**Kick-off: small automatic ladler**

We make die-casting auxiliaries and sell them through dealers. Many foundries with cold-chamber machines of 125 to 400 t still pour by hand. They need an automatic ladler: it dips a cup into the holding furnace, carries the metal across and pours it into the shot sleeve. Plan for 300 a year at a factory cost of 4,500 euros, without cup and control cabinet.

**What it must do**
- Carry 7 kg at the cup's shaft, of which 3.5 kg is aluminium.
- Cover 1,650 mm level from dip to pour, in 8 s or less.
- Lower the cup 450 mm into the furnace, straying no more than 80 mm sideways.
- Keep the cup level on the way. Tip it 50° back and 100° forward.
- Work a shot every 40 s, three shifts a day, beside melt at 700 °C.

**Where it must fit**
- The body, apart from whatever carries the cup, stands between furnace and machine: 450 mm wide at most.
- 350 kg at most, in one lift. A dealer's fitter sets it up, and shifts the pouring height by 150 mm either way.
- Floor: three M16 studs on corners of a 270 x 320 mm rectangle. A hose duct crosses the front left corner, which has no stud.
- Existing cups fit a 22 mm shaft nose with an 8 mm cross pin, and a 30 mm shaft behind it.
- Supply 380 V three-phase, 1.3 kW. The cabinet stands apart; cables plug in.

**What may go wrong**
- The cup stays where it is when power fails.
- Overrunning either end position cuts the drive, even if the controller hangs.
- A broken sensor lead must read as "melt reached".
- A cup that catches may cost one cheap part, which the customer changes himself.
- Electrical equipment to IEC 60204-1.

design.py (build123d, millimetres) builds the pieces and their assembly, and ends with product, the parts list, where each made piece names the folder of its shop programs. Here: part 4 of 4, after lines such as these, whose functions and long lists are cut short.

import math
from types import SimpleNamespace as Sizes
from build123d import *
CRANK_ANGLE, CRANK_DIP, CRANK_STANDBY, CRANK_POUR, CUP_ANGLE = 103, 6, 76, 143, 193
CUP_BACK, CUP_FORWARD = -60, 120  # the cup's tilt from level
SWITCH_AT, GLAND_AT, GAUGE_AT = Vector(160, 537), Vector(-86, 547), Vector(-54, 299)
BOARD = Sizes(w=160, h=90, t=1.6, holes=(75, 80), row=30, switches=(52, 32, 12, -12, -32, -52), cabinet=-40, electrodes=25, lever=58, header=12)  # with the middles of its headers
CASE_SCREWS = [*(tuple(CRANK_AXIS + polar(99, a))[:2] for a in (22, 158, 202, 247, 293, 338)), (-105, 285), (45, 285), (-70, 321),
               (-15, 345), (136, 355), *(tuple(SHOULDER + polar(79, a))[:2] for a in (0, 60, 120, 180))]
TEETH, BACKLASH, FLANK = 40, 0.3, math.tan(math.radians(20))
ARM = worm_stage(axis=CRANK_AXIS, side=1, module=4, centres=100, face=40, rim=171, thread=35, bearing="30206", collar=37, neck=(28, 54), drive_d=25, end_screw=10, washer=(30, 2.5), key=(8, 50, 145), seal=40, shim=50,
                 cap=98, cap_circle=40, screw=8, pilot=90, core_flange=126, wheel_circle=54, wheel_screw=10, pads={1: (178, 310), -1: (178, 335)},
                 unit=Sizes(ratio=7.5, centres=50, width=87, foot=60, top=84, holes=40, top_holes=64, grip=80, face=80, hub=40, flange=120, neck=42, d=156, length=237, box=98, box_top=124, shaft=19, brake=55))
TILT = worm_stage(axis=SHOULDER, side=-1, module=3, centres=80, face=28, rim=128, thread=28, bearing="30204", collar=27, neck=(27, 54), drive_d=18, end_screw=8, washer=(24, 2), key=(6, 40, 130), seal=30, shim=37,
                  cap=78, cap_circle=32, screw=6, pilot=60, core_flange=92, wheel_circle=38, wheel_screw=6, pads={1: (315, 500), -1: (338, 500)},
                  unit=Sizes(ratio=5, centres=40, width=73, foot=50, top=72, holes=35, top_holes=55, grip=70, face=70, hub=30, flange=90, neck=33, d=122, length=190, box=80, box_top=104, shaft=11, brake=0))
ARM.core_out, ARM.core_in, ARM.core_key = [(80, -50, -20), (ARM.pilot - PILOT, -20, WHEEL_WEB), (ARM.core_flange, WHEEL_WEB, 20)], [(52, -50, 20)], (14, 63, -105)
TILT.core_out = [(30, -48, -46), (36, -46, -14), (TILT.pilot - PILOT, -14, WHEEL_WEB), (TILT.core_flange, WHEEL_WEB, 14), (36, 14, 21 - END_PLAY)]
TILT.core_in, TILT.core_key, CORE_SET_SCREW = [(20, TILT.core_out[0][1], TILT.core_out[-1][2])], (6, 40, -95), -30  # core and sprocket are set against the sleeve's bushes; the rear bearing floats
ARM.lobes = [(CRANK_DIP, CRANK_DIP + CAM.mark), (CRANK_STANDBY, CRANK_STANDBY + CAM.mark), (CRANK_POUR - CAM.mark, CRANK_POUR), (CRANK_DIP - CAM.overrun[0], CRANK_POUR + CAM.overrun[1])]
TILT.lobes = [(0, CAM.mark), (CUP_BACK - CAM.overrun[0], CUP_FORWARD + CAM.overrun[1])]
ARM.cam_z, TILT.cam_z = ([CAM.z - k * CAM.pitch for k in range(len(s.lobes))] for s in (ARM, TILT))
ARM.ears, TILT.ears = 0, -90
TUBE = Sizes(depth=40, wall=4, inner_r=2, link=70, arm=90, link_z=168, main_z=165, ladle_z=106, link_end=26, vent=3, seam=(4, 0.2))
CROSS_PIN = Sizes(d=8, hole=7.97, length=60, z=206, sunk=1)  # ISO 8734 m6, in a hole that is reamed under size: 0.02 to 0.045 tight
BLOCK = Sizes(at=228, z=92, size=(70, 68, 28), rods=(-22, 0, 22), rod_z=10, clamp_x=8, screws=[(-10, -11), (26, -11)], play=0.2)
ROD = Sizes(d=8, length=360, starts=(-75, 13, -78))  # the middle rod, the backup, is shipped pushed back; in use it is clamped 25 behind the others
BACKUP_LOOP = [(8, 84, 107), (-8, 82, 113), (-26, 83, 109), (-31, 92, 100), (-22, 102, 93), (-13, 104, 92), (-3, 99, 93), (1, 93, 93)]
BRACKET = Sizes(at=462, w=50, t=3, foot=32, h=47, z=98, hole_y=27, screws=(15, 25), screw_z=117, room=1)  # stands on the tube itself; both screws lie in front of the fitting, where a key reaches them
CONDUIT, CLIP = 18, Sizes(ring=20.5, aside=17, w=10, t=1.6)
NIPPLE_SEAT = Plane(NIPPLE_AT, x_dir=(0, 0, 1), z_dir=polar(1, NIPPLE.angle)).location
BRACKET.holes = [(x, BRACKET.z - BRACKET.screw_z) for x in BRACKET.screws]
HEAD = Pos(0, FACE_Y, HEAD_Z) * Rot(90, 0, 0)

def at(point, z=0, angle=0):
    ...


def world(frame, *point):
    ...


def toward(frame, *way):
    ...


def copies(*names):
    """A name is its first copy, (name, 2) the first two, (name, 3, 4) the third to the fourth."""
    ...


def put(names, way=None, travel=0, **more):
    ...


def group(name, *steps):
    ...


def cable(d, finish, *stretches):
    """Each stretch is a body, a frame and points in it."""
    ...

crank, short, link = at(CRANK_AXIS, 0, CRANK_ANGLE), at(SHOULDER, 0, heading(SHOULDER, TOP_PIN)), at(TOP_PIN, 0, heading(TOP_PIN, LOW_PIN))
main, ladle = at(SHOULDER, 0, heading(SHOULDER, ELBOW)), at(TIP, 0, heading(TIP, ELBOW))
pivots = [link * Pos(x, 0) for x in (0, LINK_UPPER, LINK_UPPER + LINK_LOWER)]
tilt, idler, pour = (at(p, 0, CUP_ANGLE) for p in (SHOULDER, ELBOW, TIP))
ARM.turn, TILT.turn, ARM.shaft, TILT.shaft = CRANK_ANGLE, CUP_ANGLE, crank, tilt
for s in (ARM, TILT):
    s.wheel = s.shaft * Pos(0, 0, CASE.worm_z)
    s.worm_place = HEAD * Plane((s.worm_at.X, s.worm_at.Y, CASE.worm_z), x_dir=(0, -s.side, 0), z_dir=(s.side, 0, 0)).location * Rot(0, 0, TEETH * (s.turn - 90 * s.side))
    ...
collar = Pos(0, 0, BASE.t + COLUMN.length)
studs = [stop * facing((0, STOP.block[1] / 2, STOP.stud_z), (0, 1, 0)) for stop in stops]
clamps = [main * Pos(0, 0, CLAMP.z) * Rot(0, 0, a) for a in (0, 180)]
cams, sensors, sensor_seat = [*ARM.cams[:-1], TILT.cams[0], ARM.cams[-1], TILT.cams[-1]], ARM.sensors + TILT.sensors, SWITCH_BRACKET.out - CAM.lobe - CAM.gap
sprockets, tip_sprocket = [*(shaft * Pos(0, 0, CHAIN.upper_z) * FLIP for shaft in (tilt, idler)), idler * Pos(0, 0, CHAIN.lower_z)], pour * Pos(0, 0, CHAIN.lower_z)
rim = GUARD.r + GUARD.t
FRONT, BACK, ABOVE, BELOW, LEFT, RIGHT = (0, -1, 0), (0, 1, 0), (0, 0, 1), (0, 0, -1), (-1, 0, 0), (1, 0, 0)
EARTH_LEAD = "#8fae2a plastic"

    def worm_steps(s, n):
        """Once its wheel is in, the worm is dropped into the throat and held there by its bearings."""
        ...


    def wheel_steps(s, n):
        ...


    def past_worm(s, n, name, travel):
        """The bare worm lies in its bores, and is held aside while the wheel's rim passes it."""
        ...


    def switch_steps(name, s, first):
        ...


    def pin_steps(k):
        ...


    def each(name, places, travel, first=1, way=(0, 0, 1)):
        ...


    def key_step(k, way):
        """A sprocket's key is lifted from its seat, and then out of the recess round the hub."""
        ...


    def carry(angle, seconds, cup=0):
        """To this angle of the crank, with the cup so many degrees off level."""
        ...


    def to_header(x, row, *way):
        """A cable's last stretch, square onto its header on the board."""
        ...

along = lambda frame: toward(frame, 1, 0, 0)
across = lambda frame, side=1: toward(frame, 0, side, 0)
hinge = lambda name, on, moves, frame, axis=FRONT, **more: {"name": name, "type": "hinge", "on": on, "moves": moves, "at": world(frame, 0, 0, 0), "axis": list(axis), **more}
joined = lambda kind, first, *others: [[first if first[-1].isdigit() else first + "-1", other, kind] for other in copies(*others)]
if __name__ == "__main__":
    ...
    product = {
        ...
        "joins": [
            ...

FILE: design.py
            *joined("press", "Shear pin", "Ladle shaft", "Tip sprocket"), *joined("press", "Short link boss", "Pivot pin"), *joined("press", "Crank arm", ("Pivot pin", 2, 2)), *joined("press", "Ladle arm boss", ("Pivot pin", 3, 3)),
            *joined("press", "Crank flange", "Main bearing cup", "Crank seal"), *joined("press", "Shoulder flange", ("Main bearing cup", 3, 4), "Shoulder seal"),
            *joined("press", "Case cover", ("Main bearing cup", 2, 2), "Tilt bearing outer", ("Rear seal", 2)), *joined("press", "Shoulder sleeve", ("Bush", 2)), *joined("press", "Elbow journal", ("Bush", 3, 4)),
            *(join for n in ("Arm", "Tilt") for join in (*joined("press", f"{n} worm", (f"{n} worm cone", 2)), *joined("press", f"{n} reducer plate", f"{n} worm seal"))),
            *(join for k in (1, 2, 3) for join in joined("press", f"Link boss-{k}", ("Pivot bearing cup", 2 * k - 1, 2 * k), ("Pivot seal", k, k))),
            *joined("press", "Short link hub", ("Short link outer", 2)), *joined("press", "Elbow boss", ("Elbow bearing cup", 2), "Elbow seal"), *joined("press", "Tip flange", "Tip seal"),
            # Self-clinching parts
            *joined("press", "Board plate", ("Board standoff", 6)), *joined("press", "Hood", ("Clinch nut", 4, 7)), *joined("press", "Back panel", ("Clinch nut", 3), "Cover earth stud"), *joined("press", "Side cover", ("Cover earth stud", 2, 2)),
            # Slit hubs
            *joined("clamp", "Switch shaft", "Switch lever"), *joined("clamp", "Shoulder sleeve", ("Cam clamp", 2)), *joined("clamp", "Crank shaft", "Crank hub"),
        ],
        "joints": [
            # The column has no jack: its height is set while the head hangs on a hoist
            {"name": "column", "type": "turn-slide", "on": "pedestal", "moves": "head", "at": world(collar, 0, 0, 0), "axis": list(ABOVE), "range": [-180, 200], "comes_out": True, "holds_by": ["Collar-1", "Post-1"]},
            # The range cam cuts the drive at 5 and 146 degrees. From full speed the crank runs on 1.6 degrees while relay, contactor and brake drop, and 1.2 under the brake, so it halts at 2 and 149.
            # Its stops stand at 1 and 153, short of the linkage's dead points at -6 and 157.
            # The passive pivots turn only as far as the loops take them.
            hinge("crank", "head", "crank", crank, range=[CRANK_DIP - CRANK_ANGLE, CRANK_POUR - CRANK_ANGLE]),
            hinge("short link", "head", "short link", short), hinge("long link", "crank", "long link", pivots[1]),
            hinge("tilt", "head", "tilt shaft", tilt, range=[CUP_BACK, CUP_FORWARD]), hinge("shoulder", "tilt shaft", "main arm", main), hinge("elbow shaft", "main arm", "elbow shaft", idler),
            hinge("elbow", "elbow shaft", "ladle arm", idler), hinge("ladle shaft", "ladle arm", "ladle shaft", pour),
            *(joint for s, n in ((ARM, "arm"), (TILT, "tilt")) for joint in (hinge(f"{n} worm", "head", f"{n} worm", s.worm_place, (s.side, 0, 0)), hinge(f"{n} rotor", "head", f"{n} rotor", s.motor))),
            hinge("switch", "head", "switch lever", at(SWITCH_AT), range=[-60, 0]),
        ],
        "loops": [{"between": bodies, "at": world(pivot, 0, 0, 0), "axis": list(FRONT)}
                  for *bodies, pivot in (("long link", "short link", pivots[0]), ("long link", "ladle arm", pivots[2]), ("head", "main arm", main), ("main arm", "ladle arm", idler))],
        "couples": [
            # Each chain turns its far shaft back by as much as its arm swings, so the cup stays level while the tilt motor stands
            {"follows": "elbow shaft", "drive": "shoulder", "ratio": -1, "between": ["Sprocket-2", "Sprocket-1"], "belt": "Upper chain-1"},
            {"follows": "ladle shaft", "drive": "elbow", "ratio": -1, "between": ["Tip sprocket-1", "Sprocket-3"], "belt": "Lower chain-1"},
            *(couple for s, n, wheel in ((ARM, "Arm", "crank"), (TILT, "Tilt", "tilt")) for couple in (
                {"follows": f"{n.lower()} worm", "drive": wheel, "ratio": TEETH, "between": copies(f"{n} worm", f"{n} wheel rim")},
                {"follows": f"{n.lower()} rotor", "drive": f"{n.lower()} worm", "ratio": s.unit.ratio, "between": copies(f"{n} motor rotor", f"{n} reducer output"), "unit": True})),
        ],
        "followers": [{"joint": "switch", "between": ["Switch lever-1", "Switch dog-1"], "toward": 1}],
        # Arm: 5.1 N m x 300 x 0.5; the loaded arm asks 470 N m at worst, and 630 while it speeds up. Tilt: 1.27 N m x 200 x 0.5; a full cup asks about 10 N m. Peak is the inverters' 180 %.
        # Those are the torques at the wheels. The tilt's inverter is set to trip at 45 % of its motor's torque, 57 N m. A cup that catches while the arm moves works against the locked worm,
        # and shears the tip sprocket's pin at 63 to 80 N m. That is 3.3 kN at most in the chains, whose turnbuckles bear 5.5, and 5.7 kN on the rear tip bearing, which bears 6.5.
        "drives": [{"joint": "crank", "by": ["Arm motor-1", "Arm motor rotor-1"], "rated": 770, "peak": 1400, "speed": 28, "brake": True},
                   {"joint": "tilt", "by": ["Tilt motor-1", "Tilt motor rotor-1"], "rated": 127, "peak": 230, "speed": 40}],
        "tools": [{"on": "Ladle shaft-1", "at": world(pour, 0, 0, CROSS_PIN.z), "payload_kg": 7}],  # cup and 3.5 kg of metal; the cup comes apart from the machine, and its weight is taken at the shaft's nose
        # The cabinet (isolator, two inverters, PLC, 24 V supply, emergency stop) stands apart. Its stop button ramps both drives down in 0.5 s, so that the cup doesn't spill;
        # a timed safety relay then takes their torque off and drops the brake, which gives 2.5 times what the loaded arm needs.
        # Inverter 1, 3 x 380 V, 1.9 A (3.4 A peak): power socket 1-3, 4 x 1.5 mm2 screened, to the arm motor.
        # Brake, 170 V DC 0.12 A: power socket 4-5, 2 x 0.75 mm2, straight to its coil. Rectifier and varistor stand in the cabinet, and the contactor breaks the DC side, so the brake bites 0.06 s after a cut.
        # Inverter 2, 3 x 380 V, 0.62 A (1.1 A peak): power socket 6-8, 4 x 1 mm2 screened, to the tilt motor. Both thermal protectors, in series: power socket 9-10, a pair in each motor cable.
        # Earth: 2.5 mm2 from the power socket to its own screw in the frame, and from two more screws to the studs of hood and side cover. The cabinet fuses each inverter (6 A) and the brake (1 A).
        # 24 V, 1 A, its 0 V earthed, from the cabinet: signal socket, 12 x 0.5 mm2, to the junction board (self-resetting fuse 0.5 A), which feeds six proximity switches and the lever switch.
        # Their signals go to the PLC; those of the two range cams also hold a relay each in the cabinet, which cuts its inverter and drops the brake past the PLC. All the board's leads end in coded plugs.
        # Melt: 6 x 0.5 mm2 silicone in the conduit, out to each rod and back. These loops hold the level and the backup relay in; the melt shorts a coil to the common rod, or to earth through the cup.
        # So a broken lead, a pulled plug or a lost supply reads as melt reached, and stops the dip.
        # Each absolute encoder, 24 V 50 mA: 8 x 0.14 mm2 screened, from the signal socket to an SSI input of the PLC.
        # The plugs on the board and the ties at the tie bar belong to the cables and aren't drawn
        "cables": [
            cable(10, "black rubber", ("head", HEAD, (-114, 29, -448), (-113, 72, -459), (-80, 118, -442), (40, 124, -412), (95, 165, -385), (102, 186, -350), (102, 186, -320))),
            cable(6, "black rubber", ("head", HEAD, (-123, 29, -448), (-123, 70, -461), (-116, 98, -435), (-70, 104, -408), (50, 105, -398), (120, 160, -378), (132, 186, -348), (132, 186, -320))),
            cable(9, "black rubber", ("head", HEAD, (-131, 29, -448), (-132, 72, -460), (-130, 150, -435), (-112, 280, -375), (-85, 338, -335), (-78, 348, -305), (-78, 348, -283))),
            cable(3.5, EARTH_LEAD, ("head", HEAD, (-138, 29, -448), (-139, 66, -462), (-146, 76, -438), (-149, 44, -405), (-142, 30, -340), (-138, 25, -268), (-138, 18.1, -238), (-138, 18.1, -218))),
            cable(3.5, EARTH_LEAD, ("head", HEAD, (-118, 18.1, -218), (-118, 18.1, -236), (-122, 30, -275), (-156, 36, -360), (-177, 44, -440), (-177, 54, -478), (-168, 68, -492), (-165, 80, -493.1), (-165, 94, -493.1))),
            cable(3.5, EARTH_LEAD, ("head", HEAD, (-158, 18.1, -218), (-158, 18.1, -236), (-172, 50, -275), (-182, 130, -310), (-184, 130, -350), (-186, 62, -372), (-190, 62, -396), (-192.1, 78, -400), (-192.1, 94, -400))),
            cable(9, "grey plastic", ("head", HEAD, (-35, 29, -448), (-35, 70, -460), (-48, 86, -425), (-100, 68, -398), (-146, 64, -390), (-170, 64, -362), (-160, 64, -333)), to_header(BOARD.cabinet, -1)),
            cable(6, "grey plastic", ("head", HEAD, (-55, 29, -448), (-55, 68, -461), (-54, 88, -430), (-42, 58, -330), (-32, 45, -230), (-30, 52, -199), (-30, 70, -193), (-30, 83, -193))),
            cable(6, "grey plastic", ("head", HEAD, (-45, 29, -448), (-45, 72, -461), (-38, 150, -450), (-10, 230, -410), (20, 345, -370), (120, 410, -310), (146, 450, -230), (132, 464, -197), (107, 465, -193))),
            *(cable(4, "black rubber", ("head", HEAD, (-30, 230, z), (-34, 254, z), (-64, 270, z)), to_header(x, 1, (x, 150, 24), (x, 95, 42), (x, 48, 42))) for z, x in zip(ARM.cam_z, BOARD.switches)),
            *(cable(4, "black rubber", ("head", HEAD, (60, 365, z), (52, 345, z), (20, 322, z - 10), (-40, 298, z - 55)), to_header(x, 1, (x, 170, 20), (x, 95, 42), (x, 48, 42))) for z, x in zip(TILT.cam_z, BOARD.switches[-2:])),
            cable(6, "black rubber", ("head", HEAD, (160, 537, -95), (160, 537, -125), (135, 540, -178), (20, 535, -200), (-110, 515, -195), (-158, 450, -190), (-163, 250, -200), (-163, 110, -220), (-156, 72, -226)),
                  to_header(BOARD.lever, -1)),
            cable(7, "black rubber", ("head", HEAD, (-86, 547, 0), (-86, 547, -70), (-92, 545, -115), (-130, 520, -165), (-172, 450, -210), (-170, 250, -235), (-168, 115, -255), (-159, 74, -260)), to_header(BOARD.electrodes, -1)),
            cable(CONDUIT, "zinc steel", ("head", HEAD, (-86, 547, 12), (-86, 547, 40), (-92, 540, 85), (-83, 510, 132), (-62, 469, 170), (-2, 452, 240), (45, 464, 267)),
                  ("main arm", main, (0, 36, 257), (14, 61, 225), (47, 61, 185), *((x, rim + 10.35, 172) for x in (110, 300, 340, 540, 580)), (625, 58, 176), (689, 57, 190), (735, 67, 192), (764, 90, 170)),
                  ("ladle arm", ladle, (1079, -7, 140), (1075, 17, 120), (1042, 46, 105), (996, 57, 98), *((x, rim + 10.35, 98) for x in (935, 900, 640)), *((x, TUBE.arm / 2 + BRACKET.hole_y, BRACKET.z) for x in (530, 478)))),
            *(cable(3.5, "black rubber", ("ladle arm", ladle, (465, 70 if y else 76, 98 - y / 6), (445, 74 if y else 77, 98 - y / 6), (415, 86, 97 - y / 4),
                                          *([(365, 97, 95 - y / 3), (x + 18, 99, 92 - y), (x + 3.5, 91, 92 - y)] if y else [(x + back, up, out) for back, up, out in BACKUP_LOOP]), (x + 2.4, 83, 92 - y)))
              for x, y in zip((start + ROD.length for start in ROD.starts), BLOCK.rods)),
        ],
        "order": [
            put("Base plate"), put("Outer column", ABOVE, 30), put(("Base gusset", 4), ABOVE, 30), put("Collar", ABOVE, 20),
            put(("Anchor stud", 3), ABOVE, 25), put(("Anchor washer", 3), ABOVE, 30), put(("Anchor nut", 3), ABOVE, 30),
            group("post", put("Head plate"), put("Post", BELOW, 20), put(("Head gusset", 2), BELOW, 20)), put("@post", ABOVE, 400), put(("Collar screw", 2), BACK, 110),
            group("frame", put("Face plate"), put("Foot plate", BACK, 20), put(("Frame rib", 2), BACK, 20)), put("@frame", ABOVE, 20), put(("Head screw", 4), BELOW, 40), put(("Eye bolt", 2), ABOVE, 20),
            put(("Earth washer", 3), ABOVE, 5), put(("Earth lug", 3), ABOVE, 5), put(("Earth screw", 3), ABOVE, 15),
            put("Gear case", BACK, 20), put(("Case screw", 3), BACK, 130), put(("Cover dowel", 2), BACK, 15),
            group("crank flange", put("Crank flange"), put("Crank seal", BACK, 70), put("Main bearing cup-1", BACK, 55), put("Flange O-ring-1", in_place="opened")),
            put(("Crank shim", 2), FRONT, 5), put("@crank flange", FRONT, 55), put(("Hub screw", 4), FRONT, 60),
            group("shoulder", put("Shoulder flange"), put("Main bearing cup-3", BACK, 25), put("Main bearing cup-4", FRONT, 35), put("Main bearing cone-4", FRONT, 35), put("Shoulder seal", FRONT, 15),
                  group("sleeve", put("Shoulder sleeve"), put("Bush-1", BACK, 25), put("Bush-2", FRONT, 40)), put("@sleeve", FRONT, 90), put("Main bearing cone-3", BACK, 40), put("Shoulder grease ring", BACK, 25),
                  put("Sleeve nut", BACK, 20), put("Grease nipple", toward(HEAD * NIPPLE_SEAT, 0, 0, 1), 8), put("Flange O-ring-2", in_place="opened")),
            put(("Shoulder shim", 2), FRONT, 5), put("@shoulder", FRONT, 75), put(("Hub screw", 5, 8), FRONT, 60),
            group("crank shaft", put("Crank shaft"), put("Cam spindle", BACK, 25), put("Crank key-1", along(crank), 8), wheel_steps(ARM, "Arm"), put("@Arm wheel", BACK, 250),
                  put("Main bearing cone-1", FRONT, 160), put("Main bearing cone-2", BACK, 175)),
            *past_worm(ARM, "Arm", "@crank shaft", 290), *worm_steps(ARM, "Arm"),
            group("tilt shaft", put("Tilt shaft"), put("Tilt wheel key", along(tilt), 6), wheel_steps(TILT, "Tilt"), put("@Tilt wheel", BACK, 205), put("Wheel set screw", across(tilt), 70)),
            *past_worm(TILT, "Tilt", "@tilt shaft", 370), *worm_steps(TILT, "Tilt"),
            # The cover's face and the gauge's thread are coated with anaerobic sealant, which isn't drawn
            group("cover", put("Case cover"), put(("Rear seal", 2), FRONT, 35), put("Arm wheel shim", FRONT, 25), put("Main bearing cup-2", FRONT, 25), put(copies("Tilt bearing outer", "Tilt bearing inner"), FRONT, 20)),
            put("@cover", BACK, 175), put(("Cover screw", len(CASE_SCREWS)), BACK, 35), put(("Sealing ring", 4), BACK, 5), put(("Oil plug", 3), BACK, 15), put("Breather", BACK, 15), put("Oil gauge", FRONT, 45),
            *(step for s, n in ((ARM, "Arm"), (TILT, "Tilt")) for step in (
                put(copies(f"{n} reducer", f"{n} reducer output", f"{n} motor", f"{n} motor rotor", f"{n} motor cowl", *[f"{n} motor brake"] * (s is ARM)), (s.side, 0, 0), 95),
                put((f"{n} reducer screw", 4), (s.side, 0, 0), 100), put(f"{n} worm washer", (s.side, 0, 0), 5), put(f"{n} worm screw", (s.side, 0, 0), 20))),
            *(put(copies(("Encoder", k, k), ("Encoder rotor", k, k)), BACK, 145) for k in (1, 2)), put(("Encoder screw", 4), BACK, 50), put(("Encoder set screw", 2), RIGHT, 12),
            *switch_steps("Switch bracket", ARM, 1), *switch_steps("Tilt switch bracket", TILT, len(ARM.sensors) + 1), put(("Switch bracket screw", 4), BACK, 15),
            *(step for k, (cam, name) in enumerate(zip(cams, copies(("Cam", 4), "Crank range cam", "Tilt range cam")), 1) for step in (put(name, BACK, 95), put(f"Cam set screw-{k}", toward(cam, -1, 0, 0), 15))),
            put(copies("Limit switch", "Switch shaft"), BACK, 80), put(("Limit switch screw", 2), BACK, 15), put("Switch lever", FRONT, 15),
            group("tray", put("Tray"), put(copies("Power socket", "Signal socket"), BELOW, 20), put(("Socket screw", 8), BELOW, 30), put("Tie bar", ABOVE, 10), put(("Tie bar screw", 2), ABOVE, 10)),
            put("@tray", BACK, 30), put(("Tray screw", 3), ABOVE, 15),
            group("board", put("Board plate"), put(("Board standoff", 6), RIGHT, 12), put("Junction board", LEFT, 10), put(("Board screw", 6), LEFT, 12)), put("@board", path=[[0, 0, 30], [-130, 0, 0]]), put(("Board plate screw", 2), ABOVE, 10),
            *(group(f"stop {k}", put(f"Stop block-{k}"), put(f"Stop nut-{k}", toward(stud, 0, 0, 1), 5), put(f"Stop screw-{k}", toward(stud, 0, 0, 1), 100)) for k, stud in enumerate(studs, 1)),
            put("@stop 1", FRONT, 20), put("@stop 2", FRONT, 20), put(("Stop block screw", 4), FRONT, 60),
            put("Crank key-2", along(crank), 8), group("crank", put("Crank hub"), put("Crank arm", along(crank), 30), put("Crank dog", BACK, 10), put("Crank web", BACK, 60), *pin_steps(2)), put("@crank", FRONT, 125),
            put("Crank clamp screw", toward(crank, -1, 0, 0), 60),
            group("cam clamp", put("Cam clamp-1"), put("Switch dog", across(main), 15)), put("@cam clamp", FRONT, 160), put("Cam clamp-2", across(main, -1), 35), *each("Cam clamp screw", clamps, 60, way=(0, 1, 0)),
            group("short link", put("Short link hub"), put("Short link bar", along(short), 20), put("Short link boss", along(short), 20), put(copies("Short link outer", "Short link inner"), BACK, 20), put("Short link spacer", FRONT, 45),
                  put(copies(("Short link outer", 2, 2), ("Short link inner", 2, 2)), FRONT, 20), *pin_steps(1)),
            put("@short link", FRONT, 160), put("Sleeve key", along(main), 6),
            group("main arm", put("Main arm tube"), put("Shoulder boss", FRONT, 70), put("Elbow boss", FRONT, 60), put("Elbow bearing cup-1", BACK, 35), put("Elbow bearing cup-2", FRONT, 25),
                  put("Elbow bearing cone-1", BACK, 35), put("Elbow seal", BACK, 12)),
            put("@main arm", FRONT, 100), put("Arm nut-1", FRONT, 35),
            group("ladle arm", put("Ladle arm tube"), put("Elbow journal", FRONT, 50), put("Ladle arm boss", FRONT, 50), put("Tip boss", FRONT, 50), put("Electrode pad", across(ladle), 10), *pin_steps(3),
                  put("Bush-3", BACK, 30), put("Bush-4", FRONT, 40),
                  group("ladle shaft", put("Ladle shaft"), put(copies("Tip rear outer", "Tip rear inner"), BACK, 50), put(copies("Tip front outer", "Tip front inner"), FRONT, 90)), put("@ladle shaft", FRONT, 100),
                  group("tip flange", put("Tip flange"), put("Tip seal", BACK, 15)), put("@tip flange", FRONT, 75), put(("Tip flange screw", 4), FRONT, 15), put("Cross pin", along(pour), 30)),
            put("@ladle arm", BACK, 75), put("Elbow spacer", FRONT, 45), put("Elbow bearing cone-2", FRONT, 35), put("Elbow grease ring", FRONT, 20), put("Arm nut-2", FRONT, 20),
            group("long link", put("Link boss-2"), put("Upper link tube", toward(link, -1, 0, 0), 30), put("Lower link tube", along(link), 30), put(["Link boss-1", "Link boss-3"], FRONT, 60),
                  *(put([f"Pivot bearing {ring}-{k}" for k in ks], way, 35) for ring, ks, way in (("cup", (1, 3, 5), BACK), ("cup", (2, 4, 6), FRONT), ("cone", (1, 3, 5), BACK))), put(("Pivot seal", 3), BACK, 12)),
            put("@long link", FRONT, 80), put([f"Pivot bearing cone-{k}" for k in (2, 4, 6)], FRONT, 30), put(("Pivot nut", 3), FRONT, 15), put(("Pivot cap", 3), FRONT, 12), put(("Pivot cap screw", 12), FRONT, 30),
            put("Elbow shaft", FRONT, 165), *(key_step(k, way) for k, way in enumerate((FRONT, FRONT, BACK), 1)), put(("Sprocket", 2), FRONT, 35), put(["Sprocket-3", "Tip sprocket-1"], BACK, 35),
            *each("Sprocket set screw", sprockets, 15, way=(0, 1, 0)), put("Shear pin", along(pour), 35),
            # Each chain is laid round its sprockets open, and closed and tensioned by its turnbuckles
            put("Upper chain", in_place="wound"), put("Lower chain", in_place="wound"),
            group("main cover", put("Main cover plate"), put("Main cover band", BACK, 10)), put("@main cover", FRONT, 85), put(("Conduit clip", 2), across(main), 10),
            put(("Main cover screw", 3), across(main), 15), put(("Main cover screw", 4, 6), across(main, -1), 15),
            group("bracket", put("Conduit bracket"), put("Conduit fitting-2", along(ladle), 15), put("Fitting nut", toward(ladle, -1, 0, 0), 12)), put("@bracket", across(ladle), 10), put(("Bracket screw", 2), across(ladle), 50),
            group("ladle cover", put("Ladle cover plate"), put("Ladle cover band", FRONT, 10)), put("@ladle cover", BACK, 85), put("Conduit clip-3", across(ladle), 10),
            put(("Ladle cover screw", 4), across(ladle), 12), put(("Ladle cover screw", 5, 8), across(ladle, -1), 12),
            put("Conduit fitting-1", FRONT, 15), put("Cable gland", BACK, 12),
            group("electrodes", put("Electrode block"), put(("Electrode clamp", 3), across(ladle), 30), put(("Electrode rod", 3), toward(ladle, -1, 0, 0), 200), put(("Electrode tip", 3), toward(ladle, -1, 0, 0), 10), put(("Electrode screw", 3), across(ladle), 20),
                  put(("Electrode lug", 3), along(ladle), 5), put(("Lug screw", 3), along(ladle), 12)),
            put("@electrodes", across(ladle), 10), put(("Block sleeve", 2), across(ladle), 30), put(("Block washer", 2), across(ladle), 10), put(("Block screw", 2), across(ladle), 45),
            group("hood", put("Hood"), put("Back panel", BACK, 10), put(("Hood rest", 2), FRONT, 10), put(("Clinch nut", 3), RIGHT, 5), put(("Clinch nut", 4, 7), LEFT, 5), put("Cover earth stud-1", BACK, 12),
                  put(("Plate screw", 4), RIGHT, 12)),
            put("@hood", BACK, 505), put(("Hood screw", 3), RIGHT, 12), put(("Top screw", 2), ABOVE, 12), put(("Hood screw", 4, 5), BACK, 12),
            *(put(f"Cover earth {part}-1", path=[[0, -45, 0], [-50, 0, 0]]) for part in ("washer", "lug", "nut")),
            group("side cover", put("Side cover"), put("Cover earth stud-2", LEFT, 12), *(put(f"Cover earth {part}-2", RIGHT, 10) for part in ("washer", "lug", "nut"))),
            put("@side cover", LEFT, 15), put(("Side screw", 6), LEFT, 12),
        ],
        # Down to the furnace with the cup tipped back, scoop, carry it level to the shot sleeve, pour, and return.
        "show": [carry(CRANK_DIP, 1.75, -40), carry(CRANK_DIP, 0.5), carry(CRANK_POUR, 2.45), carry(CRANK_POUR, 1.25, 100), carry(CRANK_ANGLE, 1.25)],
        "spec": {"grams": 320000, "volts": 380, "watts": 1300, "loads": [{"on": "Ladle shaft-1", "newtons": 70, "way": list(BELOW), "at": world(pour, 0, 0, CROSS_PIN.z)}]},
    }
